**Kick-off: take-out tool with vacuum cups for moulding robots**

Contract moulders need a frame of vacuum cups that their take-out robot carries into the open mould. We build about 60 a year, each for its own mould and set to a sample part. The setter must be able to reset it at the press with hand keys.

The first tool empties a two-cavity mould, one left and one right bracket, 0.38 kg each. Each bracket has four smooth pick-up spots, 40 mm across. They lie 290 to 335 mm from the tool's centre and 110 to 182 mm in front of the robot face, tilted up to 8°. Parts may sit 5 mm out in depth.

- Hold 0.21 kg at each spot, at 3 g in all, with 60 kPa of vacuum, friction 0.5 and a safety factor of 2. Parts are up to 50 °C.
- If one part is missing, the other stays held.
- Each spot can be reset over 150 mm one way in plan, 25 mm the other way and 60 mm in depth, and tilted 45° either way.
- Envelope 900 by 750 mm with the cups' hoses, and 250 mm deep. Outside the changer, up to 40 mm may stand behind the robot face.
- At most 5 kg without parts.
- 20 N at any frame end moves it by 0.5 mm at most. A hand pushing a cup holder sideways with 100 N bends nothing for good.

The robot's changer takes a plate 160 mm square and 10 mm thick. Two opposite edges are bevelled 8 mm at 45° on the side away from the robot. It has fixing holes on a 120 mm square and an M5 index thread 60 mm from the centre. The robot brings two 6 mm vacuum lines, each with its own valve, and no electricity.

The maker is a small milling and turning shop with three-axis machines. It has no moulding or casting tools, and one fitter assembles each tool.

# The design

**Eight spots, and a new mould each time**

The cup comes first, because the frame only carries it. At 3 g, 0.21 kg pulls with 6.2 N. With friction of 0.5 and a safety factor of 2, the cup must press with 25 N. A 35 mm lip has a theoretical 58 N at 60 kPa (π/4 · 35² · 0.06), but a bellows lip draws in under load, so I count on only 25 N. A 25 mm cup would give about half of that and fail. 35 mm also fits the 40 mm spots. Parts can sit 5 mm out in depth, so I take a bellows cup with 10 mm of stroke rather than a flat one.

The obvious frame is one milled plate with the cups bolted on. It is stiff, but it suits one mould only, and resetting means new holes. Slotted rails let every cup slide. I lay two rails across the changer plate, 725 mm long and 120 mm apart, and two of 650 mm on top of them, 142 mm apart. Rails butted in one plane would make the frame 29 mm shallower, but then no rail could slide past another. I have the depth.

The 20 N load sets the rail size. A 25 mm square section has a second moment of 25⁴/12 = 32,550 mm⁴, less about 13,900 for its slots and bore. The longest overhang is 302 mm past screws 120 mm apart. It gives 20 · 302² · 422 / (3 · 69,000 · 18,700) = 0.20 mm. A 20 mm rail of like section would give 0.49 mm and leave nothing for the joints. A 40 mm rail would bring the four rails from 2.2 kg to about 5.6 kg, over the whole allowance. So it is 25 mm, in 6063-T6 extrusion, sawn and anodised. The slots also carry the hoses: a 6 mm tube lies in a 7 mm slot under cable ties.

**Crossings that a key can reach**

Sixteen identical M5 × 10 screws hold the frame together. Each passes 4 mm of metal and pulls a nut against the slot's lips. At 4.5 Nm one screw gives about 4.5 kN (T/0.2d). The four in the plate therefore hold about 2.7 kN by friction of 0.15, against 170 N from a tool of the full 5 kg and its parts at 3 g. Their heads sit in counterbores 1 mm below the robot face.

The crossings are awkward, because the upper rail covers the middle and the changer plate lies underneath. I put a flat connector between the rails. Two screws go down into the lower rail, 18 mm either side of the upper rail's centre, so their heads clear its side by 1.25 mm. The third goes up into the upper rail through a tail. It stands 86 mm from the tool's centreline, 6 mm outside the plate's edge, and a straight driver reaches it on the finished tool. Keys on both faces run in the slots and keep the rails square while they are loose.

**Holding a cup at any height and tilt**

Each cup has a bracket, an arm and a head, and all eight sets are alike. The bracket's slotted tongue lies on a rail and its split collar hangs beside it. Two M4 screws side by side stop it from swinging, which a single screw would leave to friction. The tongue slides from 22.5 to 68 mm between rail centre and arm.

The arm's 14 mm shank is 80 mm long in an 8 mm collar, so it has 72 mm of height. Hung under an upper rail, a pivot can stand at most 130 mm from the robot face. Two pivots need 136 and 140 mm, so their brackets go on top of the rail. The same bracket is simply turned over.

For the tilt I weigh a ball joint, but loosening it loses turn and tilt together, and the air has to go round it. Instead the head turns on a hollow spigot in a second split clamp. The hose elbow screws into the spigot's end, so tilting turns the hose port but doesn't carry it away. The elbow's sealing ring is 15 mm across and the bore 14 mm, so a loosened head can't drop out.

These clamps stay tight for years in damp air, so I choose 6061-T6 over 7075-T6, which can crack under steady stress. At 2 Nm the pinch screw gives 2.5 kN. Its lever about the spigot is 11 mm and the ring's is 8.25 mm, so the 2.5 by 8 mm ring sees 2500 · 11/8.25/20 = 167 MPa. The alloy yields at 240 MPa.

**Two circuits**

On one shared circuit, four open cups would bleed the vacuum from the part that is held. Each upper rail therefore carries its own manifold, with one inlet and four outlets, for the cups of one part. The robot has the valves, so the tool needs no wiring. Each cup's hose is held by two ties on its rail. A further tie holds the two supply hoses to the left upper rail, so that no pull reaches the inlet elbows.

**Making and building it**

At 60 tools a year nothing earns a mould of its own. The rails are sawn from extruded bars, 165 m a year in all. Plate, connectors, brackets and manifolds are milled from solid 6061-T6, which asks for flat faces and straight holes from few sides. Arms and heads start on the lathe and finish on the mill. Nameplate and washer strips are laser cut. Cups and their nipples, push-in fittings, slot nuts, end caps, ties and screws are bought. All ports are G1/8.

The fitter screws the nameplate to the plate and then fixes the lower rails from the robot face. The connectors slide in from the rail ends with their nuts started. Each upper rail gets its manifold on the bench, slides over the connectors and is tightened from below. Brackets follow, then the complete cup arms, which are set to the sample part. Caps and hoses come last, with a leak test of both circuits. For a small move the setter pushes the ties along. After a large one the hose is cut and laid anew. The plate's own screws can only be reached with the tool out of its changer.

**Check against the brief**

- Pick-up spots: met. The lip centres stand 291 to 335 mm from the tool's centre and 111 to 181 mm from the robot face, at up to 8°.
- Depth error of 5 mm: met, with 10 mm of stroke. The robot must press the cups in 5 mm on a part in its right place, which leaves 5 mm either way.
- 0.21 kg a spot: to be tested. It needs all of the 25 N that I count on from each cup, and a pull test on a part at 50 °C must show that.
- Missing part: met on the tool's side by the separate circuits. The robot must feed each line from its own ejector, or shut the open one at once.
- Resetting: met at the press with a 3 mm hexagon key, ties pushed aside and hoses renewed where needed. The worst arm has 181 mm along its rail, and the worst has 28 mm across. Height is 72 mm, though an arm close to its rail must be slid out before it can go all the way down. Hung under a lower rail, only 45 mm of that keeps the shank within 40 mm behind the robot face; with the bracket turned over on top of the rail, all 72 mm does. Tilt is at least 104° either way. The travel across is lopsided: the left front arm can go only 1 mm closer to its rail.
- Envelope: met, at about 760 by 655 mm with the cups' hoses.
- Depth: met, at about 210 mm. One shank length for all arms leaves the lowest 26 mm behind the robot face, within the 40 mm.
- Mass: met by estimate, about 4.1 kg plus 0.1 kg of hose.
- 0.5 mm at 20 N: the rails give 0.20 mm. The joints add to that, so it is to be tested.
- 100 N by hand: to be tested. At the highest head the push has a 74 mm lever on the tongue. Along the tongue that makes 100 · 74 / (11 · 5²/6) = 161 MPa, or 204 MPa with an arm hung under its rail and drawn out until it just fills its collar. Both stay below the yield of 240 MPa. A push across twists the slotted tongue, with up to 9.4 Nm, and loads the 4 mm connector, and these are the places I trust least. Neither stress is shown yet. Both must be worked out before release, with the tongue drawn right out, and a piece that reaches yield must be made thicker.
- Changer: met. Plate size (160 by 160 by 10 mm), bevels (8 mm at 45°), holes (120 mm square) and index thread (M5, 60 mm from the centre) are as given.

design.py (build123d, millimetres) builds the pieces and their assembly, and ends with product, the parts list, where each made piece names the folder of its shop programs. Its other words: bodies: what moves as one, the first standing still; joins: how the copies of a body hold; joints: a tree, each at 0 in the pose drawn; stops: copies that meet at the end of a range; springs: their two ends; cables: drawn only; order: each copy with the way it comes from, and how far; show: about six seconds of the product at work; stands: false if it is held, hung or bolted down; mounted: what a wall, door or bench holds; bends: pressed aside as the other moves; part_of: the larger machine; yearly: how many are made in a year; spec: the ratings, loads, sizes and flows of such a product; drives: what moves each axis; tools: tool points with their payload. Part 1 of 2:

FILE: design.py
"""Modular vacuum take-out tool for a two-cavity injection mould: four slotted rails on a dovetail
plate, eight clamped swivel arms with bellows cups, and two vacuum circuits."""

from collections import namedtuple
from math import atan2, cos, degrees, radians, sin, sqrt, tan

from build123d import *


# ---------------------------------------------------------------- threads
M5, M5_PITCH, M5_CLEAR, M5_HEAD = 5, 0.8, 5.5, 8.5
M4, M4_PITCH, M4_CLEAR, M4_HEAD = 4, 0.7, 4.5, 7
M2_5, M2_5_PITCH, M2_5_CLEAR, M2_5_CORE = 2.5, 0.45, 2.9, 2.05
G18, G18_PITCH, G18_CORE = 9.728, 0.907, 8.8  # ISO 228 G1/8, at every port
STUD_L = 6
PORT_THREAD, TAP_LEAD, CHIP_ROOM = 8, 2.5, 1.5  # ISO 1179-1 port: full thread, then the tap's lead, then plain hole
PORT_TAP = PORT_THREAD + TAP_LEAD
PORT_DRILL = PORT_TAP + CHIP_ROOM
PORT_SEAT = 15  # ISO 1179-1: the flat round a G1/8 port
SEAL_ID, SEAL_OD, SEAL_T = 10, 14, 1
SPIGOT_SEAL_OD = 15  # wider than a cheek's bore, so that a loosened head stays in

# ---------------------------------------------------------------- rails
RAIL, RAIL_R = 25, 1
LOWER_L, UPPER_L = 725, 650
LOWER_PITCH, UPPER_PITCH = 120, 142
SLOT_W, STEP_W, STEP_H = 7, 9, 0.6
LIP, CHAMBER_W, CHAMBER_H, SLOT_DEPTH, RAIL_BORE, DIE_R = 2.2, 13, 2.4, 7.8, 4.2, 0.4
CAP_T, CAP_R = 2.5, 1.5
CAP_PEG, CAP_PEG_D, CAP_PEG_BORE, CAP_LEAD, CAP_LAND = 7, 3.8, 2.8, 1.5, 0.4
CAP_PRESS = 0.36  # of the one barb in the bore; the hollow peg gives, so the cap goes on and off with about 70 N
CAP_TAB_W, CAP_TAB_H, CAP_TAB_PLAY = 6, 1, 0.3

# ---------------------------------------------------------------- dovetail plate, size 160
PLATE, PLATE_T, BEVEL = 160, 10, 8
PLATE_Z = 26  # height of the robot face: the lowest shank reaches the floor
GRIP = 4  # metal under the head of an M5 rail screw
COUNTERBORE, COUNTERSINK = 10, 11.2
NAME_W, NAME_L, NAME_T, NAME_X, NAME_HOLES = 37, 74, 0.5, 12, 66
SHEET_CORNER = 1
NAME_TAP, NAME_DRILL = 6.5, 8

# ---------------------------------------------------------------- crossings and channel nuts
CROSS, CROSS_TIP, CROSS_SCREW = 48, 9, 18
TAIL_SCREW, TAIL_END, TAIL_W, TAIL_R = 26, 32, 13, 6  # the upper rail's screw stands outside the plate's edge
KEY_W, KEY_H, KEY_CHAMFER, KEY_PLAY = 6.6, 2, 0.5, 0.2
NUT_W, NUT_SIDE, NUT_H, NUT_NECK, NUT_NECK_H, NUT_LEAD = 12, 2, 4.5, 6.6, 1.5, 0.8
NUT_L, DOUBLE_NUT_L, NUT_BALL, NUT_BALL_X = 14, 22, 3, 4.8
LOWER_KEY_L, UPPER_KEY_L = (2 * (screw - KEY_PLAY) - NUT_L for screw in (CROSS_SCREW, TAIL_SCREW))

# ---------------------------------------------------------------- clamp bracket
CLAMP_BORE, FIT = 14, 0.04  # the kit's 14 mm clamp size, H8; the play comes off the shaft
BRACKET_L, BRACKET_W, TONGUE_T, COLLAR_T, COLLAR_BACK = 75, 20, 5, 8, 10
TONGUE_SEAT = COLLAR_T / 2 - TONGUE_T
SLOT_PITCH, SLOT_FROM, SLOT_TO = 9.5, 18, 68
SKEW, PINCH_R, PINCH_SEAT, COLLAR_END, COLLAR_ROUND, SLIT = 25, 10.5, 10, 14.5, 3, 1
STRIP_L, STRIP_W, STRIP_T = 20, 9, 2

# ---------------------------------------------------------------- swivel arm, about the head's pivot
SHANK_D = CLAMP_BORE - FIT
SHANK_L, RING_PITCH, RING_W, RING_DEPTH = 80, 10, 0.8, 0.25
FOOT_DROP, FOOT_T, KNUCKLE_W, KNUCKLE_CHAMFER = 16, 4, 19, 4.5
CHEEK_T, CHEEK_SCREW_DROP = 8, 11
BLOCK, BLOCK_L, BLOCK_CHAMFER = 17, 18, 2.5
HEAD_PASSAGE = 4
NIPPLE_AF, NIPPLE_HEX_H = 15, 6.5
NIPPLE_BORE, NIPPLE_STEM, STEM_H, NIPPLE_BARB, BARB_H = 5, 9, 3.5, 12, 4
SEAL_PILOT, SEAL_PILOT_H = 9.9, 0.7  # centres the ring, and is lower than the ring once that is squeezed
CHEEK_IN, CHEEK_OUT = BLOCK_L / 2, BLOCK_L / 2 + CHEEK_T
CHEEK_MID = CHEEK_IN + CHEEK_T / 2
SPIGOT_END = CHEEK_OUT + 0.5  # proud of the cheek: the elbow seals on the spigot, and the head still turns

# ---------------------------------------------------------------- bellows cup, 35 mm, 2.5 folds
CUP_D, CUP_H, NECK_D, NECK_H, FOLD_D, WAIST_D, THROAT_D, BELLOWS_H = 35, 25, 21, 4, 31.5, 23, 17, 20
CUP_STROKE = 10
NECK_BORE = 8  # free size: the nipple stretches the neck by an eighth, and its barb squeezes it by as much
CUP_SEAT = BLOCK / 2 + SEAL_T + NIPPLE_HEX_H
LIP_HEIGHT = CUP_SEAT + CUP_H

# ---------------------------------------------------------------- manifold, push-in fittings, ties
MANIFOLD_W, MANIFOLD_H, MANIFOLD_END, LEG_T, LEG_H = 20, 15, 13, 5, 18
INLET_Z, MANIFOLD_CHAMFER, LEG_CHAMFER = 6, 1.5, 3
OUTLET_X, OUTLET_PITCH = 6, 14.5  # the outlet farther from the inlet
GALLERY = 5
TUBE_D, TUBE_BORE = 6, 4
SOCKET_D, SOCKET_DEPTH, RING_H, RING_SLEEVE = 12.6, 10, 3, 7.8
FITTING_L, ELBOW_HEX_AF, ELBOW_HEX_H, ELBOW_KNEE, ELBOW_LEG = 13.5, 13, 4, 17.5, 20
TIE_W, TIE_T, TIE_HEAD, TIE_BULGE, TIE_TAIL, TIE_DROOP = 3.6, 1, 5.5, 7, 95, 33
SUPPLY_LOOP_L, SUPPLY_LOOP_W, SUPPLY_LOOP_R = 18, 9, 4  # round both supply tubes

# ---------------------------------------------------------------- the layout, heights above the robot face
LOWER_Z = PLATE_T + RAIL / 2
UPPER_Z = LOWER_Z + RAIL + GRIP
TOOL = Pos(0, 0, PLATE_Z)
# Each rail's frame has x along the rail.
RAILS = {
    "front": TOOL * Pos(0, -LOWER_PITCH / 2, LOWER_Z),
    "rear": TOOL * Pos(0, LOWER_PITCH / 2, LOWER_Z),
    "left": TOOL * Pos(-UPPER_PITCH / 2, 0, UPPER_Z) * Rot(0, 0, 90),
    "right": TOOL * Pos(UPPER_PITCH / 2, 0, UPPER_Z) * Rot(0, 0, 90),
}
LOWER, UPPER = ("front", "rear"), ("left", "right")
RAIL_L = {"front": LOWER_L, "rear": LOWER_L, "left": UPPER_L, "right": UPPER_L}

# ---------------------------------------------------------------- the workpiece, about the right rear cup
PART_TURN, PART_DEPTH, PART_WALL, PART_RIB, CELL = -51, 22, 2.2, 1.4, 17.5
PART_ORIGIN = (305, 28, 114)
PART_AT = TOOL * Pos(PART_ORIGIN) * Rot(0, 0, PART_TURN)
PART_FLANGE = [(-324, -25), (26, -22)]  # the long leg's inner edge
PART_OUTLINE = [*PART_FLANGE, (45, -67), (34, -196), (34, -237), (45, -330), (57, -380), (76, -432), (96, -488), (170, -462),
                (191, -434), (186, -413), (156, -383), (148, -357), (137, -310), (129, -268), (126, -207), (131, -139), (156, -30),
                (201, 29), (212, 44), (203, 50), (190, 33), (146, 19), (106, 17), (20, 21), (-20, 21), (-172, 16), (-212, 20),
                (-308, 23), (-336, 23), (-333, -8)]
PART_STEPS = [(-520, 93), (-400, 62), (-369, 70), (-320, 64), (-270, 44), (-235, 50), (-109, 9), (-45, 0), (80, 0)]  # y, z of the underside
PART_RISE = [(-360, 12), (-40, 0)]  # x, z by which the ribs' tops rise along the long leg
PART_HEM = [(-360, 16), (-240, 11), (-40, 0)]  # x, z of the flange's lower edge
PART_FLOOR = [(-360, 24), (-285, 24), (-40, 0)]  # x, z of the underside behind the flange
PART_TIP = [(150, 0), (220, 17)]
PART_BOSSES = [(-187, 0, 33), (-40, 1, 27), (124, 3, 27), (82, -156, 55)]  # x, y, top
PART_CLIPS = [(203, 34, 33, 50), (160, -32, 29, 60), (122, -205, 71, 0), (127, -325, 89, 0), (170, -436, 99, 10)]  # x, y, top, turn
PART_TABS = [(-228, 20, 29), (-161, 16, 26), (-63, 18, 21), (32, 19, 21), (158, 22, 21)]
PART_HUMP = [(-286, 25), (-286, 32), (-305, 35), (-319, 43), (-340, 43), (-340, 25)]  # x, z of the raised end
PART_HUMP_RIBS = (-14, -5, 4, 13)
PART_TOWER, TOWER_L, TOWER_W, TOWER_H, TOWER_TURN = (122, -470, 122), 32, 20, 36, 19

# The setter's sheet. along: place on the rail; reach: from the rail's centre to the shank, toward the rail's +y;
# under: the bracket hangs beneath the rail; height: of the pivot; turn: way of the hose port; roll: of the elbow.
Setting = namedtuple("Setting", "name rail along reach under height turn tilt roll")


def slope_at(line, u):
    """Height and angle at u of a line through (u, z) points."""
    for (u0, z0), (u1, z1) in zip(line, line[1:]):
        if u < u1:
            return z0 + (u - u0) * (z1 - z0) / (u1 - u0), degrees(atan2(z1 - z0, u1 - u0))
    return line[-1][1], 0


def set_to_part(name, rail, along, reach, under, turn, roll):
    """An arm at the height and tilt at which its lip lies flat on the workpiece. Under a slope, its pivot lies across the slope."""
    shank = (PART_AT.inverse() * RAILS[rail] * Pos(along, reach)).position
    z, tilt = max(slope_at(PART_STEPS, shank.Y), slope_at(PART_FLOOR, shank.X))
    return Setting(name, rail, along, reach, under, PART_ORIGIN[2] + z - LIP_HEIGHT / cos(radians(tilt)), turn, tilt, roll)


ARMS = [
    Setting("left front", "front", -312, -23.5, True, 77, 54, -8, 78),
    Setting("left rear", "rear", -305, -50, True, 70, -135, 8, -4),
    Setting("left far", "left", 279, 23.5, True, 95, -7, -5, -88),
    Setting("left near", "left", -273, 43, False, 136, -116, 7, 8),
    set_to_part("right front", "front", 316, -40, True, PART_TURN, 10),  # under the workpiece
    set_to_part("right rear", "rear", 305, -32, True, PART_TURN, 20),
    set_to_part("right far", "right", 270, -37, True, 160, -40),
    set_to_part("right near", "right", -285, -36, False, PART_TURN, 20),
]
INLET_ROLL = {"left": 15, "right": 25}  # the inlet elbows point along the rail, and so far down
TIES = [("front", -125), ("front", 179), ("front", 215), ("rear", -274), ("rear", -124), ("rear", 156), ("rear", 250),
        ("left", -252), ("right", -257), ("right", -198)]
WIDE_TIES = [("front", -284), ("left", -96), ("left", 238), ("right", 99), ("right", 222)]  # where a tube stands out of its slot
LONG_TIE = ("left", 114)


# ================================================================ made pieces
def rail_section():
    """25 x 25 with four T-slots for the kit's channel nuts."""
    face, floor = RAIL / 2, RAIL / 2 - SLOT_DEPTH
    knee = face - LIP - CHAMBER_H
    half = [(STEP_W / 2, face + 1), (STEP_W / 2, face - STEP_H), (SLOT_W / 2, face - STEP_H), (SLOT_W / 2, face - LIP),
            (CHAMBER_W / 2, face - LIP), (CHAMBER_W / 2, knee), (CHAMBER_W / 2 - (knee - floor), floor)]
    with BuildSketch() as slot:
        Polygon(*[(-x, y) for x, y in half], *half[::-1], align=None)
        fillet(slot.vertices().filter_by_position(Axis.Y, 0, face - LIP), DIE_R)
    with BuildSketch() as section:
        RectangleRounded(RAIL, RAIL, RAIL_R)
        with PolarLocations(0, 4):
            add(slot.sketch, mode=Mode.SUBTRACT)
        Circle(RAIL_BORE / 2, mode=Mode.SUBTRACT)
    return section.sketch


def rail(length):
    section = Plane.YZ * rail_section()
    with BuildPart() as part:
        extrude(section, amount=length / 2, both=True)
    return part.part


def make_lower_rail():
    return rail(LOWER_L)


def make_upper_rail():
    return rail(UPPER_L)


PLATE_HOLES = [(i * LOWER_PITCH / 2, j * LOWER_PITCH / 2) for j in (-1, 1) for i in (-1, 0, 1)]
INDEX_HOLE = (LOWER_PITCH / 2, 0)
NAME_SCREWS = [(NAME_X, s * NAME_HOLES / 2) for s in (-1, 1)]


def make_dovetail_plate():
    """Tool side of a size 160 dovetail changer; the robot face is z = 0."""
    with BuildPart() as part:
        with BuildSketch():
            Rectangle(PLATE, PLATE)
        extrude(amount=PLATE_T)
        chamfer(part.edges().filter_by(Axis.X).group_by(Axis.Z)[-1], BEVEL)
        with Locations(*[Pos(x, y) * Rot(180, 0, 0) for x, y in PLATE_HOLES]):
            CounterBoreHole(M5_CLEAR / 2, COUNTERBORE / 2, PLATE_T - GRIP)
        with Locations((*INDEX_HOLE, PLATE_T)):
            CounterSinkHole(M5 / 2, COUNTERSINK / 2, counter_sink_angle=90)  # tapped for a changer's index pin, and blanked
        with Locations(*[(x, y, PLATE_T) for x, y in NAME_SCREWS]):
            Hole(M2_5 / 2, NAME_TAP)
            Hole(M2_5_CORE / 2, NAME_DRILL)
    return part.part


def make_nameplate():
    with BuildPart() as part:
        with BuildSketch():
            RectangleRounded(NAME_W, NAME_L, SHEET_CORNER)
            with GridLocations(0, NAME_HOLES, 1, 2):
                Circle(M2_5_CLEAR / 2, mode=Mode.SUBTRACT)
        extrude(amount=NAME_T)
    return part.part


TAIL_ROOT = (CROSS + CROSS_TIP - TAIL_W) / 2
CROSS_HALF = [(CROSS_TIP / 2, -CROSS / 2), (CROSS / 2, -CROSS_TIP / 2), (CROSS / 2, CROSS_TIP / 2), (TAIL_W / 2, TAIL_ROOT), (TAIL_W / 2, TAIL_END)]
CROSS_OUTLINE = CROSS_HALF + [(-x, y) for x, y in CROSS_HALF[::-1]]
CROSS_HOLES = [(CROSS_SCREW, 0), (0, TAIL_SCREW), (-CROSS_SCREW, 0)]


def make_cross_connector():
    """Lies between two rails; a key in each rail's slot guides it while it is set. Two screws go down into the lower rail,
    and one goes up through the tail, at +y, where a straight driver passes the plate's edge. The nuts are started on their
    screws beforehand, and the keys' ends hold them square while they enter the slots."""
    with BuildPart() as part:
        with BuildSketch() as outline:
            Polygon(*CROSS_OUTLINE, align=None)
            fillet(outline.vertices().group_by(Axis.Y)[-2], TAIL_R)
            with Locations(*CROSS_HOLES):
                Circle(M5_CLEAR / 2, mode=Mode.SUBTRACT)
        extrude(amount=GRIP)
        with BuildSketch():
            Rectangle(LOWER_KEY_L, KEY_W)
        extrude(amount=-KEY_H)
        with BuildSketch(Plane.XY.offset(GRIP)):
            Rectangle(KEY_W, UPPER_KEY_L)
        extrude(amount=KEY_H)
        layers = part.edges().group_by(Axis.Z)
        chamfer(layers[0] + layers[-1], KEY_CHAMFER)
    return part.part


DOUBLE_HOLES = [(-SLOT_PITCH / 2, 0), (SLOT_PITCH / 2, 0)]


def skewed(out, across):
    """A point of the collar: out along its slit, across it toward the pinch screw's head."""
    c, s = cos(radians(SKEW)), sin(radians(SKEW))
    return (-out * c - across * s, -out * s + across * c)


def bracket_outline():
    c, s, side = cos(radians(SKEW)), sin(radians(SKEW)), BRACKET_W / 2
    return [skewed(COLLAR_END, (COLLAR_END * s - side) / c), (BRACKET_L, -side), (BRACKET_L, side),
            skewed((PINCH_SEAT * c - side) / s, PINCH_SEAT), skewed(COLLAR_END, PINCH_SEAT)]


COLLAR_PINCH = Plane((*skewed(PINCH_R, PINCH_SEAT), 0), x_dir=(*skewed(1, 0), 0), z_dir=(*skewed(0, 1), 0))


def make_clamp_bracket():
    """The shank's axis is z; the tongue's seat lies on the rail, and the collar hangs beside the rail."""
    with BuildPart() as part:
        with BuildSketch():
            Polygon(*bracket_outline(), align=None)
        extrude(amount=COLLAR_T / 2, both=True)
        nose = part.faces().sort_by(Axis((0, 0, 0), (*skewed(1, 0), 0)))[-1]
        fillet(nose.edges().filter_by(Plane.XY), COLLAR_ROUND)
        with Locations((COLLAR_BACK, 0, TONGUE_SEAT)):
            Box(BRACKET_L, BRACKET_W, COLLAR_T - TONGUE_T, align=(Align.MIN, Align.CENTER, Align.MAX), mode=Mode.SUBTRACT)
        with BuildSketch():
            Circle(CLAMP_BORE / 2)
            with Locations(*[((SLOT_FROM + SLOT_TO) / 2, y) for y, _ in DOUBLE_HOLES]):
                SlotCenterToCenter(SLOT_TO - SLOT_FROM, M4_CLEAR)
            Rectangle(COLLAR_END + 1, SLIT, rotation=SKEW, align=(Align.MAX, Align.CENTER))
        extrude(amount=COLLAR_T, both=True, mode=Mode.SUBTRACT)
        with Locations(COLLAR_PINCH):
            Hole(M4_CLEAR / 2, PINCH_SEAT)
            Hole(M4 / 2, BRACKET_W)
    return part.part


def make_washer_strip():
    with BuildPart() as part:
        with BuildSketch():
            RectangleRounded(STRIP_L, STRIP_W, SHEET_CORNER)
            with Locations(*DOUBLE_HOLES):
                Circle(M4_CLEAR / 2, mode=Mode.SUBTRACT)
        extrude(amount=STRIP_T)
    return part.part


SHANK_END = -FOOT_DROP - SHANK_L
RINGS = [SHANK_END + RING_PITCH * k for k in range(1, SHANK_L // RING_PITCH)]
KNUCKLE_OUTLINE = [(-CHEEK_IN, KNUCKLE_CHAMFER - KNUCKLE_W / 2), (KNUCKLE_CHAMFER - CHEEK_IN, -KNUCKLE_W / 2),
                   (CHEEK_OUT, -KNUCKLE_W / 2), (CHEEK_OUT, KNUCKLE_W / 2),
                   (KNUCKLE_CHAMFER - CHEEK_IN, KNUCKLE_W / 2), (-CHEEK_IN, KNUCKLE_W / 2 - KNUCKLE_CHAMFER)]
CHEEK_PINCH = Plane((CHEEK_MID, -KNUCKLE_W / 2, -CHEEK_SCREW_DROP), x_dir=(1, 0, 0), z_dir=(0, -1, 0))
LEAD_IN = 0.5


def make_swivel_arm():
    """Shank, foot and slit cheek in one. The origin is the head's pivot, and the cheek stands at +x."""
    with BuildPart() as part:
        with BuildSketch(Plane.XY.offset(-FOOT_DROP)):
            Circle(SHANK_D / 2)
        extrude(amount=-SHANK_L)
        chamfer(part.edges().sort_by(Axis.Z)[0], LEAD_IN)
        with BuildSketch(Plane.XZ):  # the rings are the scale that the height is read by
            with Locations(*[(SHANK_D / 2, z) for z in RINGS]):
                Rectangle(2 * RING_DEPTH, RING_W)
        revolve(axis=Axis.Z, mode=Mode.SUBTRACT)
        with BuildSketch(Plane.XY.offset(-FOOT_DROP)):
            Polygon(*KNUCKLE_OUTLINE, align=None)
        extrude(amount=FOOT_T)
        with BuildSketch(Plane.YZ.offset(CHEEK_IN)) as cheek:
            with Locations((0, KNUCKLE_W / 2)):
                Rectangle(KNUCKLE_W, FOOT_DROP + KNUCKLE_W / 2, align=(Align.CENTER, Align.MAX))
            chamfer(cheek.vertices().group_by(Axis.Y)[-1], KNUCKLE_CHAMFER)
            Circle(CLAMP_BORE / 2, mode=Mode.SUBTRACT)
        extrude(amount=CHEEK_T)
        # The slit, and a cut that frees the jaw under the screw's head from the foot
        with Locations((CHEEK_IN - SLIT, 0, 0)):
            Box(CHEEK_T + SLIT, SLIT, FOOT_DROP, align=(Align.MIN, Align.CENTER, Align.MAX), mode=Mode.SUBTRACT)
            Box(SLIT, KNUCKLE_W / 2, FOOT_DROP, align=(Align.MIN, Align.MAX, Align.MAX), mode=Mode.SUBTRACT)
        with Locations(CHEEK_PINCH):
            Hole(M4_CLEAR / 2, KNUCKLE_W / 2)
            Hole(M4 / 2, KNUCKLE_W)
    return part.part


def drill_point(diameter):
    return diameter / 2 / tan(radians(59))


def port(depth, passage=0, passage_depth=0):
    """The room of a G1/8 port that opens at z = 0, with the passage behind it"""
    last, end = (passage, passage_depth) if passage else (G18_CORE, depth)
    steps = [(G18 / 2, 0), (G18 / 2, -PORT_TAP), (G18_CORE / 2, -PORT_TAP), (G18_CORE / 2, -depth)]
    if passage:
        steps += [(passage / 2, -depth - drill_point(G18_CORE - passage)), (passage / 2, -end)]
    with BuildPart(mode=Mode.PRIVATE) as room:
        with BuildSketch(Plane.XZ):
            Polygon((0, 0), *steps, (0, -end - drill_point(last)), align=None)
        revolve(axis=Axis.Z)
    return room.part


SEAT_CHAMFER = (BLOCK - PORT_SEAT) / 2
BLOCK_HALF = [(BLOCK / 2 - BLOCK_CHAMFER, -BLOCK / 2), (BLOCK / 2, BLOCK_CHAMFER - BLOCK / 2),
              (BLOCK / 2, BLOCK / 2 - SEAT_CHAMFER), (PORT_SEAT / 2, BLOCK / 2)]
BLOCK_OUTLINE = BLOCK_HALF + [(-y, z) for y, z in BLOCK_HALF[::-1]]


def make_swivel_head():
    """Turns on its spigot, along x. Vacuum enters through the spigot and leaves upward to the cup."""
    hose_port, cup_port = port(PORT_DRILL, HEAD_PASSAGE, SPIGOT_END), port(PORT_DRILL)
    with BuildPart() as part:
        with BuildSketch(Plane.YZ):
            Polygon(*BLOCK_OUTLINE, align=None)
        extrude(amount=BLOCK_L / 2, both=True)
        with BuildSketch(Plane.YZ.offset(CHEEK_IN)):
            Circle(SHANK_D / 2)
        extrude(amount=SPIGOT_END - CHEEK_IN)
        chamfer(part.edges().filter_by(GeomType.CIRCLE).sort_by(Axis.X)[-1], LEAD_IN)
        with Locations(Plane.YZ.offset(SPIGOT_END)):
            add(hose_port, mode=Mode.SUBTRACT)
        with Locations((0, 0, BLOCK / 2)):
            add(cup_port, mode=Mode.SUBTRACT)
    return part.part


LEG_FACE = -RAIL / 2 - LEG_T
PORT_Z = MANIFOLD_H / 2
OUTLETS = [(x, side) for side in (-1, 1) for x in (OUTLET_X - OUTLET_PITCH, OUTLET_X)]
MANIFOLD_OUTLINE = [(LEG_FACE, -LEG_H), (-RAIL / 2, -LEG_H), (-RAIL / 2, 0), (MANIFOLD_END, 0),
                    (MANIFOLD_END, MANIFOLD_H), (LEG_FACE + MANIFOLD_CHAMFER, MANIFOLD_H), (LEG_FACE, MANIFOLD_H - MANIFOLD_CHAMFER)]
GALLERY_DEPTH = OUTLET_X - LEG_FACE


def make_manifold():
    """Sits on the rail at z = 0, with its leg screwed to the side slot. The four outlets are two holes that are tapped right through;
    the inlet opens into the nearer one behind the elbow's stud, and the gallery goes on to the other."""
    inlet = port(PORT_DRILL, GALLERY, GALLERY_DEPTH)
    with BuildPart() as part:
        with BuildSketch(Plane.XZ):
            Polygon(*MANIFOLD_OUTLINE, align=None)
            with Locations(*[(x, PORT_Z) for x, _ in OUTLETS[:2]]):
                Circle(G18 / 2, mode=Mode.SUBTRACT)
        extrude(amount=MANIFOLD_W / 2, both=True)
        chamfer(part.edges().filter_by(Axis.X).group_by(Axis.Z)[0], LEG_CHAMFER)
        with Locations(Plane((LEG_FACE, 0, INLET_Z), z_dir=(-1, 0, 0))):
            add(inlet, mode=Mode.SUBTRACT)
        with Locations(Plane((LEG_FACE, 0, -RAIL / 2), z_dir=(-1, 0, 0))):
            Hole(M5_CLEAR / 2, LEG_T)
    return part.part


# ================================================================ bought pieces
def turned(*outline):
    """A solid of revolution about z from its (radius, z) outline."""
    with BuildPart(mode=Mode.PRIVATE) as part:
        with BuildSketch(Plane.XZ):
            Polygon(*outline, align=None)
        revolve(axis=Axis.Z)
    return part.part


def socket_screw(d, length, head, key):
    """ISO 4762."""
    tip = 0.12 * d
    blank = turned((0, -length), (d / 2 - tip, -length), (d / 2, tip - length), (d / 2, 0), (head / 2, 0),
                   (head / 2, 0.9 * d), (head / 2 - 0.08 * d, d), (0, d))
    with BuildPart() as part:
        add(blank)
        with BuildSketch(Plane.XY.offset(d)):
            RegularPolygon(key / 2, 6, major_radius=False)
        extrude(amount=-0.55 * d, mode=Mode.SUBTRACT)
    return part.part


def make_rail_screw():
    return socket_screw(M5, 10, M5_HEAD, 4)


def make_manifold_screw():
    return socket_screw(M5, 12, M5_HEAD, 4)


def make_bracket_screw():
    return socket_screw(M4, 12, M4_HEAD, 3)


def make_pinch_screw():
    return socket_screw(M4, 16, M4_HEAD, 3)


def make_nameplate_screw():
    """ISO 7380 M2.5 x 6."""
    with BuildPart() as part:
        with BuildSketch(Plane.XZ):
            with BuildLine():
                Polyline((1, 1.3), (0, 1.3), (0, -6), (M2_5 / 2, -6), (M2_5 / 2, 0), (2.35, 0), (2.35, 0.2))
                RadiusArc((2.35, 0.2), (1, 1.3), -2.4)
            make_face()
        revolve(axis=Axis.Z)
        with BuildSketch(Plane.XY.offset(1.3)):
            RegularPolygon(0.75, 6, major_radius=False)
        extrude(amount=-0.9, mode=Mode.SUBTRACT)
    return part.part


def make_blanking_screw():
    """ISO 10642 M5 x 8."""
    blank = turned((0, -8), (M5 / 2 - 0.5, -8), (M5 / 2, -7.5), (M5 / 2, (M5 - COUNTERSINK) / 2), (COUNTERSINK / 2, 0), (0, 0))
    with BuildPart() as part:
        add(blank)
        with BuildSketch():
            RegularPolygon(1.5, 6, major_radius=False)
        extrude(amount=-2.2, mode=Mode.SUBTRACT)
    return part.part


def slot_nut(length, thread, holes, ball):
    """x runs along the slot. A sprung ball on the slot's floor lifts the shoulders, at z = 0, against the rail's lips,
    so that the nut stays where it is put"""
    with BuildPart() as part:
        for width, height in ((NUT_W, -NUT_H), (NUT_NECK, NUT_NECK_H)):
            with BuildSketch() as plan:
                Rectangle(length, width)
                chamfer(plan.vertices(), NUT_LEAD)
            extrude(amount=height)
        with BuildSketch(Plane.YZ):
            with Locations((-NUT_W / 2, -NUT_H), (NUT_W / 2, -NUT_H)):
                RegularPolygon(NUT_H - NUT_SIDE, 4)
        extrude(amount=length, both=True, mode=Mode.SUBTRACT)
        with Locations(*holes):
            Hole(thread / 2)
        with Locations((ball, 0, LIP - SLOT_DEPTH + NUT_BALL / 2)):
            Sphere(NUT_BALL / 2)
    return part.part


def make_channel_nut():
    return slot_nut(NUT_L, M5, [(0, 0)], NUT_BALL_X)


def make_double_nut():
    return slot_nut(DOUBLE_NUT_L, M4, DOUBLE_HOLES, 0)


def make_end_cap():
    """Covers the rail's end at z = 0; a hollow barbed peg grips in the bore and four tabs in the slots keep it square.
    A key in any slot pushes it off from behind."""
    bore, core, crest, barb = CAP_PEG_BORE / 2, CAP_PEG_D / 2, (RAIL_BORE + CAP_PRESS) / 2, CAP_LEAD - CAP_PEG
    peg = turned((bore, -CAP_PEG), (core, -CAP_PEG), (crest, barb), (crest, barb + CAP_LAND), (core, barb + CAP_LAND + CAP_LEAD),
                 (core, 0), (bore, 0))
    with BuildPart() as part:
        with BuildSketch():
            RectangleRounded(RAIL, RAIL, CAP_R)
        extrude(amount=CAP_T)
        fillet(part.edges().group_by(Axis.Z)[-1], 0.6)
        with BuildSketch():
            with PolarLocations(RAIL / 2 - SLOT_DEPTH + CAP_TAB_PLAY + CAP_TAB_H / 2, 4):
                Rectangle(CAP_TAB_H, CAP_TAB_W)
        extrude(amount=-CAP_PEG)
        add(peg)
    return part.part


def flat_ring(outside):
    return turned((SEAL_ID / 2, 0), (outside / 2, 0), (outside / 2, SEAL_T), (SEAL_ID / 2, SEAL_T))


def make_seal_ring():
    return flat_ring(SEAL_OD)


def make_spigot_ring():
    return flat_ring(SPIGOT_SEAL_OD)


def make_bellows():
    """The cup's neck and folds, of the firmer polyurethane."""
    first, waist, second, wall = 8.5, 12, 15.5, 1.6
    outside = [(NECK_D / 2, 0), (NECK_D / 2, NECK_H + 0.8), (FOLD_D / 2 + 0.8, first), (WAIST_D / 2, waist),
               (FOLD_D / 2 + 0.8, second), (THROAT_D / 2 + wall, BELLOWS_H - 0.8), (THROAT_D / 2 + wall, BELLOWS_H)]
    inside = [(THROAT_D / 2, BELLOWS_H), (THROAT_D / 2, BELLOWS_H - 1.8), (FOLD_D / 2 - 2.4, second), (WAIST_D / 2 - 2.6, waist),
              (FOLD_D / 2 - 2.4, first), (NECK_D / 2 - wall, NECK_H + 1.6), (NECK_D / 2 - wall, NECK_H),
              (NECK_BORE / 2, NECK_H), (NECK_BORE / 2, 0)]
    with BuildPart() as part:
        with BuildSketch(Plane.XZ) as section:
            Polygon(*outside, *inside, align=None)
            fillet(section.vertices().group_by(Axis.X)[-1], 1.1)
        revolve(axis=Axis.Z)
    return part.part


def make_cup_lip():
    """The cup's soft lip, which rides on the bellows."""
    return turned((THROAT_D / 2, BELLOWS_H), (THROAT_D / 2 + 2.5, BELLOWS_H), (CUP_D / 2, CUP_H - 1.3), (CUP_D / 2, CUP_H - 0.3),
                  (CUP_D / 2 - 0.3, CUP_H), (CUP_D / 2 - 1.2, CUP_H), (THROAT_D / 2, BELLOWS_H + 0.8))


BARB_TOP = NIPPLE_HEX_H + STEM_H + BARB_H
STUD_CHAMFER, BARB_LAND, BARB_TIP = 0.7, 1, 7.5
STUD = [(TUBE_BORE / 2, -STUD_L), (G18 / 2 - STUD_CHAMFER, -STUD_L), (G18 / 2, STUD_CHAMFER - STUD_L), (G18 / 2, 0)]
SLEEVE_L, FITTING_KEY, ELBOW_SPIGOT_D, ELBOW_SPIGOT_TOP = 4, 4, 7, 11


def make_cup_nipple():
    """The cup maker's fitting: G1/8 stud below z = 0, a pilot for the sealing ring, spanner hexagon, and the barb for the cup's neck."""
    barb = NIPPLE_HEX_H + STEM_H
    stem = turned((0, -STUD_L), *STUD[1:3], (G18 / 2, -SEAL_PILOT_H), (SEAL_PILOT / 2, -SEAL_PILOT_H), (SEAL_PILOT / 2, 0),
                  (NIPPLE_STEM / 2, 0), (NIPPLE_STEM / 2, barb), (NIPPLE_BARB / 2, barb), (NIPPLE_BARB / 2, barb + BARB_LAND),
                  (BARB_TIP / 2, BARB_TOP), (0, BARB_TOP))
    with BuildPart() as part:
        with BuildSketch():
            RegularPolygon(NIPPLE_AF / 2, 6, major_radius=False)
        extrude(amount=NIPPLE_HEX_H)
        add(stem)
        Hole(NIPPLE_BORE / 2)
    return part.part


def make_fitting_body():
    """Round, so that two stand side by side; a hexagon key drives it through its socket."""
    seat = FITTING_L - SOCKET_DEPTH
    blank = turned((0, -STUD_L), *STUD[1:], (SOCKET_D / 2, 0), (SOCKET_D / 2, FITTING_L - 0.6), (SOCKET_D / 2 - 0.6, FITTING_L),
                   (RING_SLEEVE / 2, FITTING_L), (RING_SLEEVE / 2, FITTING_L - SLEEVE_L), (TUBE_D / 2, FITTING_L - SLEEVE_L),
                   (TUBE_D / 2, seat), (0, seat))
    with BuildPart() as part:
        add(blank)
        with BuildSketch(Plane.XY.offset(seat)):
            RegularPolygon(FITTING_KEY / 2, 6, major_radius=False)
        extrude(amount=-seat - STUD_L, mode=Mode.SUBTRACT)
    return part.part


def make_release_ring():
    """Stands on the socket's mouth at z = 0."""
    return turned((TUBE_D / 2, -SLEEVE_L), (RING_SLEEVE / 2, -SLEEVE_L), (RING_SLEEVE / 2, 0.6), (SOCKET_D / 2, 0.6),
                  (SOCKET_D / 2, RING_H - 0.8), (SOCKET_D / 2 - 1, RING_H), (TUBE_D / 2, RING_H))


def make_elbow_stud():
    stem = turned(*STUD, (ELBOW_SPIGOT_D / 2, 0), (ELBOW_SPIGOT_D / 2, ELBOW_SPIGOT_TOP), (TUBE_BORE / 2, ELBOW_SPIGOT_TOP))
    with BuildPart() as part:
        with BuildSketch():
            RegularPolygon(ELBOW_HEX_AF / 2, 6, major_radius=False)
            Circle(TUBE_BORE / 2, mode=Mode.SUBTRACT)
        extrude(amount=ELBOW_HEX_H)
        add(stem)
    return part.part


def make_elbow_body():
    """Swivels on its stud, along z; the socket points to +x."""
    neck, collar = 4.8, 5.9
    root = turned((ELBOW_SPIGOT_D / 2, ELBOW_HEX_H), (collar, ELBOW_HEX_H), (collar, ELBOW_SPIGOT_TOP + 1), (neck, ELBOW_SPIGOT_TOP + 2.5),
                  (neck, ELBOW_KNEE), (0, ELBOW_KNEE), (0, ELBOW_SPIGOT_TOP), (ELBOW_SPIGOT_D / 2, ELBOW_SPIGOT_TOP))
    seat = ELBOW_LEG - SOCKET_DEPTH
    leg = turned((0, 0), (neck - 0.1, 0), (neck - 0.1, seat - 1.5), (SOCKET_D / 2, seat), (SOCKET_D / 2, ELBOW_LEG - 1),
                 (SOCKET_D / 2 - 0.6, ELBOW_LEG), (RING_SLEEVE / 2, ELBOW_LEG), (RING_SLEEVE / 2, ELBOW_LEG - SLEEVE_L),
                 (TUBE_D / 2, ELBOW_LEG - SLEEVE_L), (TUBE_D / 2, seat), (0, seat))
    with BuildPart() as part:
        add(root)
        with Locations((0, 0, ELBOW_KNEE)):
            Sphere(neck + 0.3, rotation=(90, 0, 0))
        with Locations(Pos(0, 0, ELBOW_KNEE) * Rot(0, 90, 0)):
            add(leg)
            Cylinder(TUBE_BORE / 2, ELBOW_LEG, align=(Align.CENTER, Align.CENTER, Align.MIN), mode=Mode.SUBTRACT)
        Cylinder(TUBE_BORE / 2 + 0.2, ELBOW_KNEE + 2.5, align=(Align.CENTER, Align.CENTER, Align.MIN), mode=Mode.SUBTRACT)
    return part.part


def cable_tie(bulge=0, tail=0):
    """Drawn tight round a rail that runs along x; the head sits at the top corner toward +y."""
    with BuildSketch() as bundle:
        RectangleRounded(RAIL, RAIL, RAIL_R)
        if bulge:
            with BuildLine():
                SagittaArc((-RAIL / 2 + 0.2, 0.4 - RAIL / 2), (-RAIL / 2 + 0.2, RAIL / 2 - 0.4), bulge)
                Line((-RAIL / 2 + 0.2, 0.4 - RAIL / 2), (-RAIL / 2 + 0.2, RAIL / 2 - 0.4))
            make_face()
    with BuildPart() as part:
        with BuildSketch(Plane.YZ):
            add(offset(bundle.sketch, TIE_T, mode=Mode.PRIVATE))
            add(bundle.sketch, mode=Mode.SUBTRACT)
            if tail:
                with BuildLine():
                    SagittaArc((RAIL / 2 + 3, RAIL / 2), (RAIL / 2 + tail, RAIL / 2 - TIE_DROOP), 2)
                trace(line_width=TIE_T)
        extrude(amount=TIE_W / 2, both=True)
        with BuildSketch(Plane.YZ):
            with Locations((RAIL / 2, RAIL / 2)):
                RectangleRounded(TIE_HEAD - 1, TIE_HEAD, 0.8, align=(Align.MIN, Align.CENTER))
        extrude(amount=TIE_HEAD / 2, both=True)
    return part.part


def make_cable_tie():
    return cable_tie()


def make_wide_tie():
    return cable_tie(TIE_BULGE)


def make_long_tie():
    return cable_tie(TIE_BULGE, TIE_TAIL)


def make_supply_tie():
    """Threaded through the rail's side slot, and drawn tight round the long tie's strap and the two supply tubes"""
    face, out = RAIL / 2, RAIL / 2 + SUPPLY_LOOP_W
    with BuildSketch() as bundle:
        Polygon((TIE_W / 2, face), (TIE_W / 2, face + TIE_T), (-SUPPLY_LOOP_R, out), (-SUPPLY_LOOP_L, out), (-SUPPLY_LOOP_L, face), align=None)
        fillet(bundle.vertices().sort_by(Axis.X)[:3], SUPPLY_LOOP_R)
    with BuildPart() as part:
        with BuildSketch():
            add(offset(bundle.sketch, TIE_T, mode=Mode.PRIVATE))
            add(bundle.sketch, mode=Mode.SUBTRACT)
        extrude(amount=TIE_W / 2, both=True)
        with BuildSketch():
            with Locations((-SUPPLY_LOOP_L - TIE_T / 2, (face + out) / 2)):
                RectangleRounded(TIE_HEAD - 1, TIE_HEAD, 0.8, align=(Align.MAX, Align.CENTER))
        extrude(amount=TIE_HEAD / 2, both=True)
    return part.part


# ================================================================ where each piece goes
def rail_face(name, along, roll=0):
    """A frame on a rail's face, z outward and x along the rail; roll 0 is the top, 180 the underside."""
    return RAILS[name] * Pos(along, 0, 0) * Rot(roll, 0, 0) * Pos(0, 0, RAIL / 2)


def slider_at(arm):
    return rail_face(arm.rail, arm.along, 180 * arm.under)


def bracket_at(arm):
    reach = -arm.reach if arm.under else arm.reach
    return slider_at(arm) * Pos(0, reach, -TONGUE_SEAT) * Rot(0, 0, -90 if reach > 0 else 90)


def arm_at(arm):
    collar = bracket_at(arm).position
    return Pos(collar.X, collar.Y, PLATE_Z + arm.height) * Rot(0, 0, arm.turn)


def head_at(arm):
    return arm_at(arm) * Rot(arm.tilt, 0, 0)


def cup_at(arm):
    return head_at(arm) * Pos(0, 0, CUP_SEAT)


def manifold_at(name):
    return rail_face(name, 0) * Rot(0, 0, -90)


def tie_at(name, along):
    """The heads face the space between each pair of rails."""
    return RAILS[name] * Pos(along, 0, 0) * Rot(0, 0, 180 if name in ("rear", "left") else 0)


def rail_end(name, way):
    return RAILS[name] * Pos(way * RAIL_L[name] / 2, 0, 0) * Rot(0, 90 * way, 0)


CROSSINGS = [(upper, lower) for upper in UPPER for lower in LOWER]
OUTWARD = {"front": -1, "rear": 1}  # the way that a connector's tail points, along y
CONNECTORS = [Pos(RAILS[upper].position.X, RAILS[lower].position.Y, PLATE_Z + PLATE_T + RAIL) * Rot(0, 0, 90 - 90 * OUTWARD[lower])
              for upper, lower in CROSSINGS]
# Each M5 fixing is a frame on the rail's face that it clamps.
PLATE_FIXINGS = [rail_face(name, s * LOWER_PITCH / 2, 180) for name in LOWER for s in (-1, 1)]
DOWN_FIXINGS = [rail_face(lower, RAILS[upper].position.X + s * CROSS_SCREW) for upper, lower in CROSSINGS for s in (-1, 1)]
UP_FIXINGS = [rail_face(upper, RAILS[lower].position.Y + OUTWARD[lower] * TAIL_SCREW, 180) for upper, lower in CROSSINGS]
FIXINGS = PLATE_FIXINGS + DOWN_FIXINGS + UP_FIXINGS
MANIFOLD_FIXINGS = [rail_face(name, 0, -90) for name in UPPER]
# Each G1/8 port is a frame on its face, z outward; an elbow's socket points to the frame's +x.
HOSE_PORTS = [arm_at(arm) * Pos(SPIGOT_END, 0, 0) * Rot(0, 90, 0) * Rot(0, 0, arm.roll) for arm in ARMS]
INLET_PORTS = [manifold_at(name) * Pos(LEG_FACE, 0, INLET_Z) * Rot(0, -90, 0) * Rot(0, 0, 90 + INLET_ROLL[name]) for name in UPPER]
ELBOW_PORTS = HOSE_PORTS + INLET_PORTS
OUTLET_PORTS = [manifold_at(name) * Pos(x, side * MANIFOLD_W / 2, PORT_Z) * Rot(-90 * side, 0, 0) for name in UPPER for x, side in OUTLETS]
CUP_PORTS = [head_at(arm) * Pos(0, 0, BLOCK / 2) for arm in ARMS]
ON_SEAL = Pos(0, 0, SEAL_T)
ELBOW_MOUTH = ON_SEAL * Pos(ELBOW_LEG, 0, ELBOW_KNEE) * Rot(0, 90, 0)
FITTING_MOUTH = ON_SEAL * Pos(0, 0, FITTING_L)
HOLDING = ARMS[4:]


def make_moulding():
    """The workpiece: a stepped L-shaped tray with honeycomb ribs above, a smooth underside, and a flange along its long leg."""
    far = 600
    up, down = (Align.CENTER, Align.CENTER, Align.MIN), (Align.CENTER, Align.CENTER, Align.MAX)

    def below(rise, *slopes):
        """All that lies under the underside, lifted by rise."""
        with BuildPart() as room:
            for plane, line in ((Plane.YZ, PART_STEPS), *[(Plane.XZ, slope) for slope in slopes]):
                with BuildSketch(plane):
                    Polygon(*[(u, z + rise) for u, z in line], (line[-1][0], -50), (line[0][0], -50), align=None)
                extrude(amount=far, both=True)
        return room.part

    with BuildSketch() as plan:
        Polygon(*PART_OUTLINE, align=None)
    tray = offset(plan.sketch, -PART_WALL, kind=Kind.INTERSECTION).face()
    cell = RegularPolygon(CELL - PART_RIB / sqrt(3), 6).face()
    grid = [Pos(-60, -215) * place * cell for place in HexLocations(CELL * sqrt(3) / 2, 25, 19)]
    cells = [face for hexagon in grid if hexagon.distance_to(tray) == 0 for face in (hexagon & tray).faces() if face.area > 15]
    pockets = Compound([Solid.extrude(face, (0, 0, far)) for face in cells]).cut(below(PART_WALL, PART_FLOOR, PART_TIP))
    roof, ground, hem = below(PART_DEPTH, PART_RISE), below(0, PART_FLOOR), below(0, PART_HEM, PART_TIP)
    with BuildPart() as behind_flange:
        with BuildSketch(Plane.XY.offset(-PART_WALL)):
            Polygon(*[(x, y + PART_WALL) for x, y in PART_FLANGE], (PART_FLANGE[-1][0], 50), (PART_FLOOR[0][0], 50),
                    (PART_FLOOR[0][0], PART_FLANGE[0][1] + PART_WALL), align=None)
        extrude(amount=far, dir=(0, 0, 1))
        add(ground, mode=Mode.INTERSECT)
    with BuildPart() as domes:
        with Locations(*PART_BOSSES):
            Cone(18.5, 15, 7, align=down)
            Hole(12.5, 3)
            for turn in (30, 120):
                Box(26, 3, 6, rotation=(0, 0, turn), align=down)
    with BuildPart() as cores:  # the raised end is hollow from its far side, and the tower from below
        with BuildSketch(Plane.XZ.offset(-PART_HUMP_RIBS[0] + 6)):
            Polygon(*PART_HUMP[:-2], *[(PART_FLANGE[0][0], z) for _, z in PART_HUMP[-2:]], align=None)
            offset(amount=-PART_WALL, kind=Kind.INTERSECTION)
        extrude(amount=far, dir=(0, 1, 0))
        with Locations(Pos(PART_TOWER) * Rot(0, 0, TOWER_TURN) * Pos(0, 0, -PART_WALL)):
            Box(TOWER_L - 2 * PART_WALL, TOWER_W - 2 * PART_WALL, 2 * TOWER_H, align=down)
    with BuildPart() as lugs:
        with BuildSketch(Plane.XZ):
            Polygon(*PART_HUMP, align=None)
        extrude(amount=far, both=True)
        for y in PART_HUMP_RIBS:
            with BuildSketch(Plane.XZ.offset(-y)):
                Polygon(*[(x + 1, z + 1) for x, z in PART_HUMP[1:4]], (PART_HUMP[3][0], PART_HUMP[1][1]), align=None)
            extrude(amount=PART_RIB / 2, both=True)
        extrude(plan.sketch, amount=far, dir=(0, 0, 1), mode=Mode.INTERSECT)
        for x, y, top, turn in PART_CLIPS:
            with BuildSketch(Pos(x, y, top) * Rot(0, 0, turn)):
                RectangleRounded(22, 18, 5)
            extrude(amount=-12, taper=-10)
            with Locations(Pos(x, y, top) * Rot(0, 0, turn)):
                Box(14, 5, 6)
        with Locations(*PART_TABS):
            Box(10, 5, 4)
        with Locations(Pos(-331, 8, 38) * Rot(0, -90, 0)):
            Cone(3, 1.5, 11, align=up)
        with BuildSketch(Pos(PART_TOWER) * Rot(0, 0, TOWER_TURN)):
            Rectangle(TOWER_L, TOWER_W)
        extrude(amount=-TOWER_H, taper=-5)
        with Locations(Pos(PART_TOWER) * Rot(0, 0, TOWER_TURN) * Pos(0, -TOWER_W / 2, -2) * Rot(-5, 0, 0)):
            Box(3, 3, TOWER_H - 4, align=down)
        with Locations(PART_TOWER):
            Cone(4, 2, 9, align=up)
    with BuildPart() as part:
        extrude(plan.sketch, amount=far, dir=(0, 0, 1))
        add(roof, mode=Mode.INTERSECT)
        add(hem, mode=Mode.SUBTRACT)
        add(behind_flange.part, mode=Mode.SUBTRACT)
        add(pockets, mode=Mode.SUBTRACT)
        add([domes.part, lugs.part])
        add(cores.part, mode=Mode.SUBTRACT)
    return part.part


if __name__ == "__main__":
    lower_rail, upper_rail, end_cap = make_lower_rail(), make_upper_rail(), make_end_cap()
    connector, channel_nut, double_nut = make_cross_connector(), make_channel_nut(), make_double_nut()
    bracket, strip, swivel_arm, head = make_clamp_bracket(), make_washer_strip(), make_swivel_arm(), make_swivel_head()
    nipple, bellows, cup_lip, manifold = make_cup_nipple(), make_bellows(), make_cup_lip(), make_manifold()
    rail_screw, manifold_screw, bracket_screw = make_rail_screw(), make_manifold_screw(), make_bracket_screw()
    pinch_screw, name_screw, seal = make_pinch_screw(), make_nameplate_screw(), make_seal_ring()
    spigot_ring, tie, wide_tie = make_spigot_ring(), make_cable_tie(), make_wide_tie()
    elbow_stud, elbow_body, fitting, ring = make_elbow_stud(), make_elbow_body(), make_fitting_body(), make_release_ring()
    assembly = Compound(children=[
        TOOL * make_dovetail_plate(),  # Dovetail plate-1
        TOOL * Pos(NAME_X, 0, PLATE_T) * make_nameplate(),  # Nameplate-1
        *[TOOL * Pos(x, y, PLATE_T + NAME_T) * name_screw for x, y in NAME_SCREWS],  # Nameplate screw
        TOOL * Pos(*INDEX_HOLE, PLATE_T) * make_blanking_screw(),  # Blanking screw-1
        *[RAILS[name] * lower_rail for name in LOWER],  # Lower rail
        *[RAILS[name] * upper_rail for name in UPPER],  # Upper rail
        *[rail_end(name, way) * end_cap for name in RAILS for way in (-1, 1)],  # End cap
        *[place * connector for place in CONNECTORS],  # Cross connector
        *[place * Pos(0, 0, -LIP) * channel_nut for place in FIXINGS + MANIFOLD_FIXINGS],  # Channel nut
        *[place * Pos(0, 0, GRIP) * rail_screw for place in FIXINGS],  # Rail screw
        *[manifold_at(name) * manifold for name in UPPER],  # Manifold
        *[place * Pos(0, 0, LEG_T) * manifold_screw for place in MANIFOLD_FIXINGS],  # Manifold screw
        *[slider_at(arm) * Pos(0, 0, -LIP) * double_nut for arm in ARMS],  # Double nut
        *[bracket_at(arm) * bracket for arm in ARMS],  # Clamp bracket
        *[slider_at(arm) * Pos(0, 0, TONGUE_T) * strip for arm in ARMS],  # Washer strip
        *[slider_at(arm) * Pos(x, y, TONGUE_T + STRIP_T) * bracket_screw for arm in ARMS for x, y in DOUBLE_HOLES],  # Bracket screw
        *[arm_at(arm) * swivel_arm for arm in ARMS],  # Swivel arm
        *[bracket_at(arm) * COLLAR_PINCH.location * pinch_screw for arm in ARMS],  # Pinch screw
        *[arm_at(arm) * CHEEK_PINCH.location * pinch_screw for arm in ARMS],  # Pinch screw
        *[head_at(arm) * head for arm in ARMS],  # Swivel head
        *[place * ON_SEAL * nipple for place in CUP_PORTS],  # Cup nipple
        *[cup_at(arm) * bellows for arm in ARMS],  # Bellows
        *[cup_at(arm) * cup_lip for arm in ARMS],  # Cup lip
        *[place * seal for place in OUTLET_PORTS + CUP_PORTS + INLET_PORTS],  # Seal ring
        *[place * spigot_ring for place in HOSE_PORTS],  # Spigot ring
        *[place * ON_SEAL * elbow_stud for place in ELBOW_PORTS],  # Elbow stud
        *[place * ON_SEAL * elbow_body for place in ELBOW_PORTS],  # Elbow body
        *[place * ELBOW_MOUTH * ring for place in ELBOW_PORTS],  # Elbow ring
        *[place * ON_SEAL * fitting for place in OUTLET_PORTS],  # Fitting body
        *[place * FITTING_MOUTH * ring for place in OUTLET_PORTS],  # Fitting ring
        *[tie_at(name, along) * tie for name, along in TIES],  # Cable tie
        *[tie_at(name, along) * wide_tie for name, along in WIDE_TIES],  # Wide tie
        tie_at(*LONG_TIE) * make_long_tie(),  # Long tie-1
        tie_at(*LONG_TIE) * make_supply_tie(),  # Supply tie-1
        PART_AT * make_moulding(),  # Moulding-1
    ])

# ================================================================ the product
ALUMINIUM, ANODISED = "aluminium 6061-T6", "anodised aluminium"
ELBOW, FITTING = "push-in swivel elbow G1/8 for 6 mm tube", "push-in straight fitting G1/8 for 6 mm tube"
CUP = "bellows suction cup 35 mm, 2.5 folds, polyurethane 30/60 Shore"

STUD_THREAD = [{"male": True, "d": G18, "pitch": G18_PITCH, "from": [0, 0, 0], "to": [0, 0, -STUD_L]}]


def nut_threads(d, pitch, holes):
    return [{"male": False, "d": d, "pitch": pitch, "from": [x, y, NUT_NECK_H], "to": [x, y, -NUT_H]} for x, y in holes]


PIECES = {
    "Dovetail plate": {"folder": "dovetail_plate", "material": ALUMINIUM, "finish": ANODISED},
    "Nameplate": {"folder": "nameplate", "material": "aluminium 5052-H32", "finish": "#d0402e paint"},
    "Lower rail": {"folder": "lower_rail", "material": "aluminium 6063-T6", "finish": ANODISED},
    "Upper rail": {"folder": "upper_rail", "material": "aluminium 6063-T6", "finish": ANODISED},
    "Cross connector": {"folder": "cross_connector", "material": ALUMINIUM, "finish": "aluminium"},
    "Clamp bracket": {"folder": "clamp_bracket", "material": ALUMINIUM, "finish": ANODISED},
    "Washer strip": {"folder": "washer_strip", "material": "stainless steel 304", "finish": "stainless steel"},
    "Swivel arm": {"folder": "swivel_arm", "material": ALUMINIUM, "finish": ANODISED},
    "Swivel head": {"folder": "swivel_head", "material": ALUMINIUM, "finish": ANODISED},
    "Manifold": {"folder": "manifold", "material": ALUMINIUM, "finish": "aluminium"},
    "Rail screw": {"bought": "ISO4762 M5x10", "finish": "zinc steel"},
    "Manifold screw": {"bought": "ISO4762 M5x12", "finish": "zinc steel"},
    "Bracket screw": {"bought": "ISO4762 M4x12", "finish": "zinc steel"},
    "Pinch screw": {"bought": "ISO4762 M4x16", "finish": "zinc steel"},
    "Nameplate screw": {"bought": "ISO7380 M2.5x6", "finish": "zinc steel"},
    "Blanking screw": {"bought": "ISO10642 M5x8", "finish": "zinc steel"},
    "Channel nut": {"bought": "T-slot nut M5 with spring ball, for a 7 mm slot", "material": "steel", "finish": "zinc steel", "grams": 5,
                    "threads": nut_threads(M5, M5_PITCH, [(0, 0)])},
    "Double nut": {"bought": "T-slot nut 2 x M4 with spring ball, for a 7 mm slot", "material": "steel", "finish": "zinc steel", "grams": 8.5,
                   "threads": nut_threads(M4, M4_PITCH, DOUBLE_HOLES)},
    "Cup nipple": {"bought": "suction cup fitting G1/8 male, 15 AF, with ring pilot", "material": ALUMINIUM, "finish": "aluminium", "grams": 4.5,
                   "threads": [{**STUD_THREAD[0], "from": [0, 0, -SEAL_PILOT_H]}]},
    "End cap": {"bought": "end cap for 25 x 25 slotted profile", "material": "PA6", "finish": "#c4231c plastic", "grams": 2},
    "Bellows": {"bought": CUP, "material": "TPU", "finish": "#10124e plastic", "grams": 5},
    "Cup lip": {"bought": CUP, "material": "TPU", "finish": "#0a8ae0 plastic", "grams": 1.5},
    "Seal ring": {"bought": "polyamide sealing ring 10 x 14 x 1", "material": "PA6", "finish": "light grey plastic", "grams": 0.1},
    "Spigot ring": {"bought": "polyamide sealing ring 10 x 15 x 1", "material": "PA6", "finish": "light grey plastic", "grams": 0.1},
    "Elbow stud": {"bought": ELBOW, "material": "brass C360", "finish": "nickel", "grams": 8, "threads": STUD_THREAD},
    "Elbow body": {"bought": ELBOW, "material": "PBT-GF30", "finish": "black plastic", "grams": 3},
    "Elbow ring": {"bought": ELBOW, "material": "acetal (POM)", "finish": "#d01c20 plastic", "grams": 0.4},
    "Fitting body": {"bought": FITTING, "material": "brass C360", "finish": "nickel", "grams": 12, "threads": STUD_THREAD},
    "Fitting ring": {"bought": FITTING, "material": "acetal (POM)", "finish": "#d01c20 plastic", "grams": 0.4},
    "Cable tie": {"bought": "cable tie 3.6 x 200, trimmed", "material": "PA6", "finish": "black plastic", "grams": 0.5, "flexible": True},
    "Wide tie": {"bought": "cable tie 3.6 x 200, trimmed longer", "material": "PA6", "finish": "black plastic", "grams": 0.5, "flexible": True},
    "Long tie": {"bought": "cable tie 3.6 x 200", "material": "PA6", "finish": "black plastic", "grams": 0.9, "flexible": True},
    "Supply tie": {"bought": "cable tie 3.6 x 140, trimmed", "material": "PA6", "finish": "black plastic", "grams": 0.3, "flexible": True},
    "Moulding": {"bought": "customer's injection moulding", "material": "PP", "finish": "#101012 plastic", "grams": 380, "prop": True},
}


def copies(piece, *numbers):
    return [f"{piece}-{n}" for n in numbers]


def point(place, *local):
    return tuple((place * Pos(*(local or (0, 0, 0)))).position)


def way(place, *local):
    return tuple((place * Pos(*local)).position - place.position)


def elbow(n):
    return [f"Elbow stud-{n}", f"Elbow body-{n}", f"Elbow ring-{n}"]


def fitting_unit(n):
    return [f"Fitting body-{n}", f"Fitting ring-{n}"]


RAIL_COPY = {"front": "Lower rail-1", "rear": "Lower rail-2", "left": "Upper rail-1", "right": "Upper rail-2"}
RAIL_BODY = {"front": "lower rails", "rear": "lower rails", "left": "left rail", "right": "right rail"}
RAIL_CAPS = {name: copies("End cap", 2 * k + 1, 2 * k + 2) for k, name in enumerate(RAILS)}
TIE_COPIES = {f"{piece}-{n}": place for piece, places in (("Cable tie", TIES), ("Wide tie", WIDE_TIES), ("Long tie", [LONG_TIE]))
              for n, place in enumerate(places, 1)}
# Two ties hold each arm's tube, on that arm's end of the rail.
ARM_TIES = {arm.name: dict(zip(("inner", "outer"), [copy for copy in sorted(TIE_COPIES, key=lambda copy: abs(TIE_COPIES[copy][1]))
                                                    if TIE_COPIES[copy][0] == arm.rail and TIE_COPIES[copy][1] * arm.along > 0]))
            for arm in ARMS}
PLATE_NOS = range(1, len(PLATE_FIXINGS) + 1)
DOWN_NOS = range(PLATE_NOS.stop, PLATE_NOS.stop + len(DOWN_FIXINGS))
UP_NOS = range(DOWN_NOS.stop, DOWN_NOS.stop + len(UP_FIXINGS))
CUP_SEAL, INLET_SEAL = len(OUTLET_PORTS), len(OUTLET_PORTS + CUP_PORTS)  # seal rings are numbered on from these

# ---------------------------------------------------------------- what moves: every setting is made by hand and clamped
# Torques: M5 4.5 Nm, M4 bracket screws 2.5 Nm, M4 pinch screws 2 Nm, G1/8 3 Nm.
# The screws take medium threadlocker once the tool is set.
# Each setting's travel from where it stands, and the two copies that meet at each end.
# The tool has no made stops: ties slide, and a cap comes off to let a nut out of its slot
TRAVEL = {
    "frame shift": ((-205.9, ["Cable tie-6", "Dovetail plate-1"]), (205.9, ["Cable tie-5", "Dovetail plate-1"])),
    "left rail across": ((-179, ["Elbow body-9", "Swivel head-2"]), (52.5, ["Clamp bracket-3", "Clamp bracket-7"])),
    "left rail along": ((-153.6, ["Long tie-1", "Cross connector-2"]), (160.9, ["Wide tie-2", "Cross connector-1"])),
    "right rail across": ((-52.5, ["Clamp bracket-7", "Clamp bracket-3"]), (190.9, ["Cross connector-4", "Cable tie-6"])),
    "right rail along": ((-158.9, ["Wide tie-4", "Cross connector-4"]), (172.9, ["Cable tie-10", "Cross connector-3"])),
    "left front inner tie": ((-169.7, ["Cable tie-1", "Wide tie-1"]), (28.2, ["Cable tie-1", "Cross connector-1"])),
    "left front outer tie": ((-16.2, ["Wide tie-1", "Clamp bracket-1"]), (181.7, ["Wide tie-1", "Cable tie-1"])),
    "left front along": ((-32.5, ["Double nut-1", "End cap-1"]), (197.9, ["Clamp bracket-1", "Wide tie-1"])),
    "left front reach": ((-1, ["Clamp bracket-1", "Lower rail-1"]), (44.7, ["Clamp bracket-1", "Bracket screw-1"])),
    "left front height": ((-48, ["Swivel arm-1", "Clamp bracket-1"]),),
    "left front tilt": ((-104.4, ["Cup nipple-1", "Swivel arm-1"]), (120.4, ["Cup nipple-1", "Swivel arm-1"])),
    "left rear inner tie": ((-163.7, ["Cable tie-5", "Cable tie-4"]), (27.2, ["Cable tie-5", "Cross connector-2"])),
    "left rear outer tie": ((-19.2, ["Cable tie-4", "Clamp bracket-2"]), (171.7, ["Cable tie-4", "Cable tie-5"])),
    "left rear along": ((-39.5, ["Double nut-2", "End cap-3"]), (179, ["Swivel head-2", "Elbow body-9"])),
    "left rear reach": ((-27.5, ["Clamp bracket-2", "Lower rail-2"]), (1.2, ["Clamp bracket-2", "Clamp bracket-1"])),
    "left rear height": ((-41, ["Swivel arm-2", "Clamp bracket-2"]),),
    "left rear tilt": ((-120.4, ["Cup nipple-2", "Swivel arm-2"]), (104.4, ["Cup nipple-2", "Swivel arm-2"])),
    "left far inner tie": ((-20.2, ["Long tie-1", "Cross connector-2"]), (133.4, ["Supply tie-1", "Wide tie-3"])),
    "left far outer tie": ((-124.4, ["Wide tie-3", "Supply tie-1"]), (29.2, ["Wide tie-3", "Clamp bracket-3"])),
    "left far along": ((-153.6, ["Clamp bracket-3", "Wide tie-3"]), (28, ["Double nut-3", "End cap-6"])),
    "left far reach": ((-1, ["Clamp bracket-3", "Upper rail-1"]), (44.7, ["Clamp bracket-3", "Bracket screw-5"])),
    "left far height": ((-37, ["Swivel arm-3", "Clamp bracket-3"]),),
    "left far tilt": ((-107.4, ["Cup nipple-3", "Swivel arm-3"]), (117.4, ["Cup nipple-3", "Swivel arm-3"])),
    "left near inner tie": ((-158.7, ["Wide tie-2", "Cable tie-8"]), (2.2, ["Wide tie-2", "Cross connector-1"])),
    "left near outer tie": ((-8.2, ["Cable tie-8", "Clamp bracket-4"]), (152.7, ["Cable tie-8", "Wide tie-2"])),
    "left near along": ((-34, ["Double nut-4", "End cap-5"]), (160.9, ["Clamp bracket-4", "Cable tie-8"])),
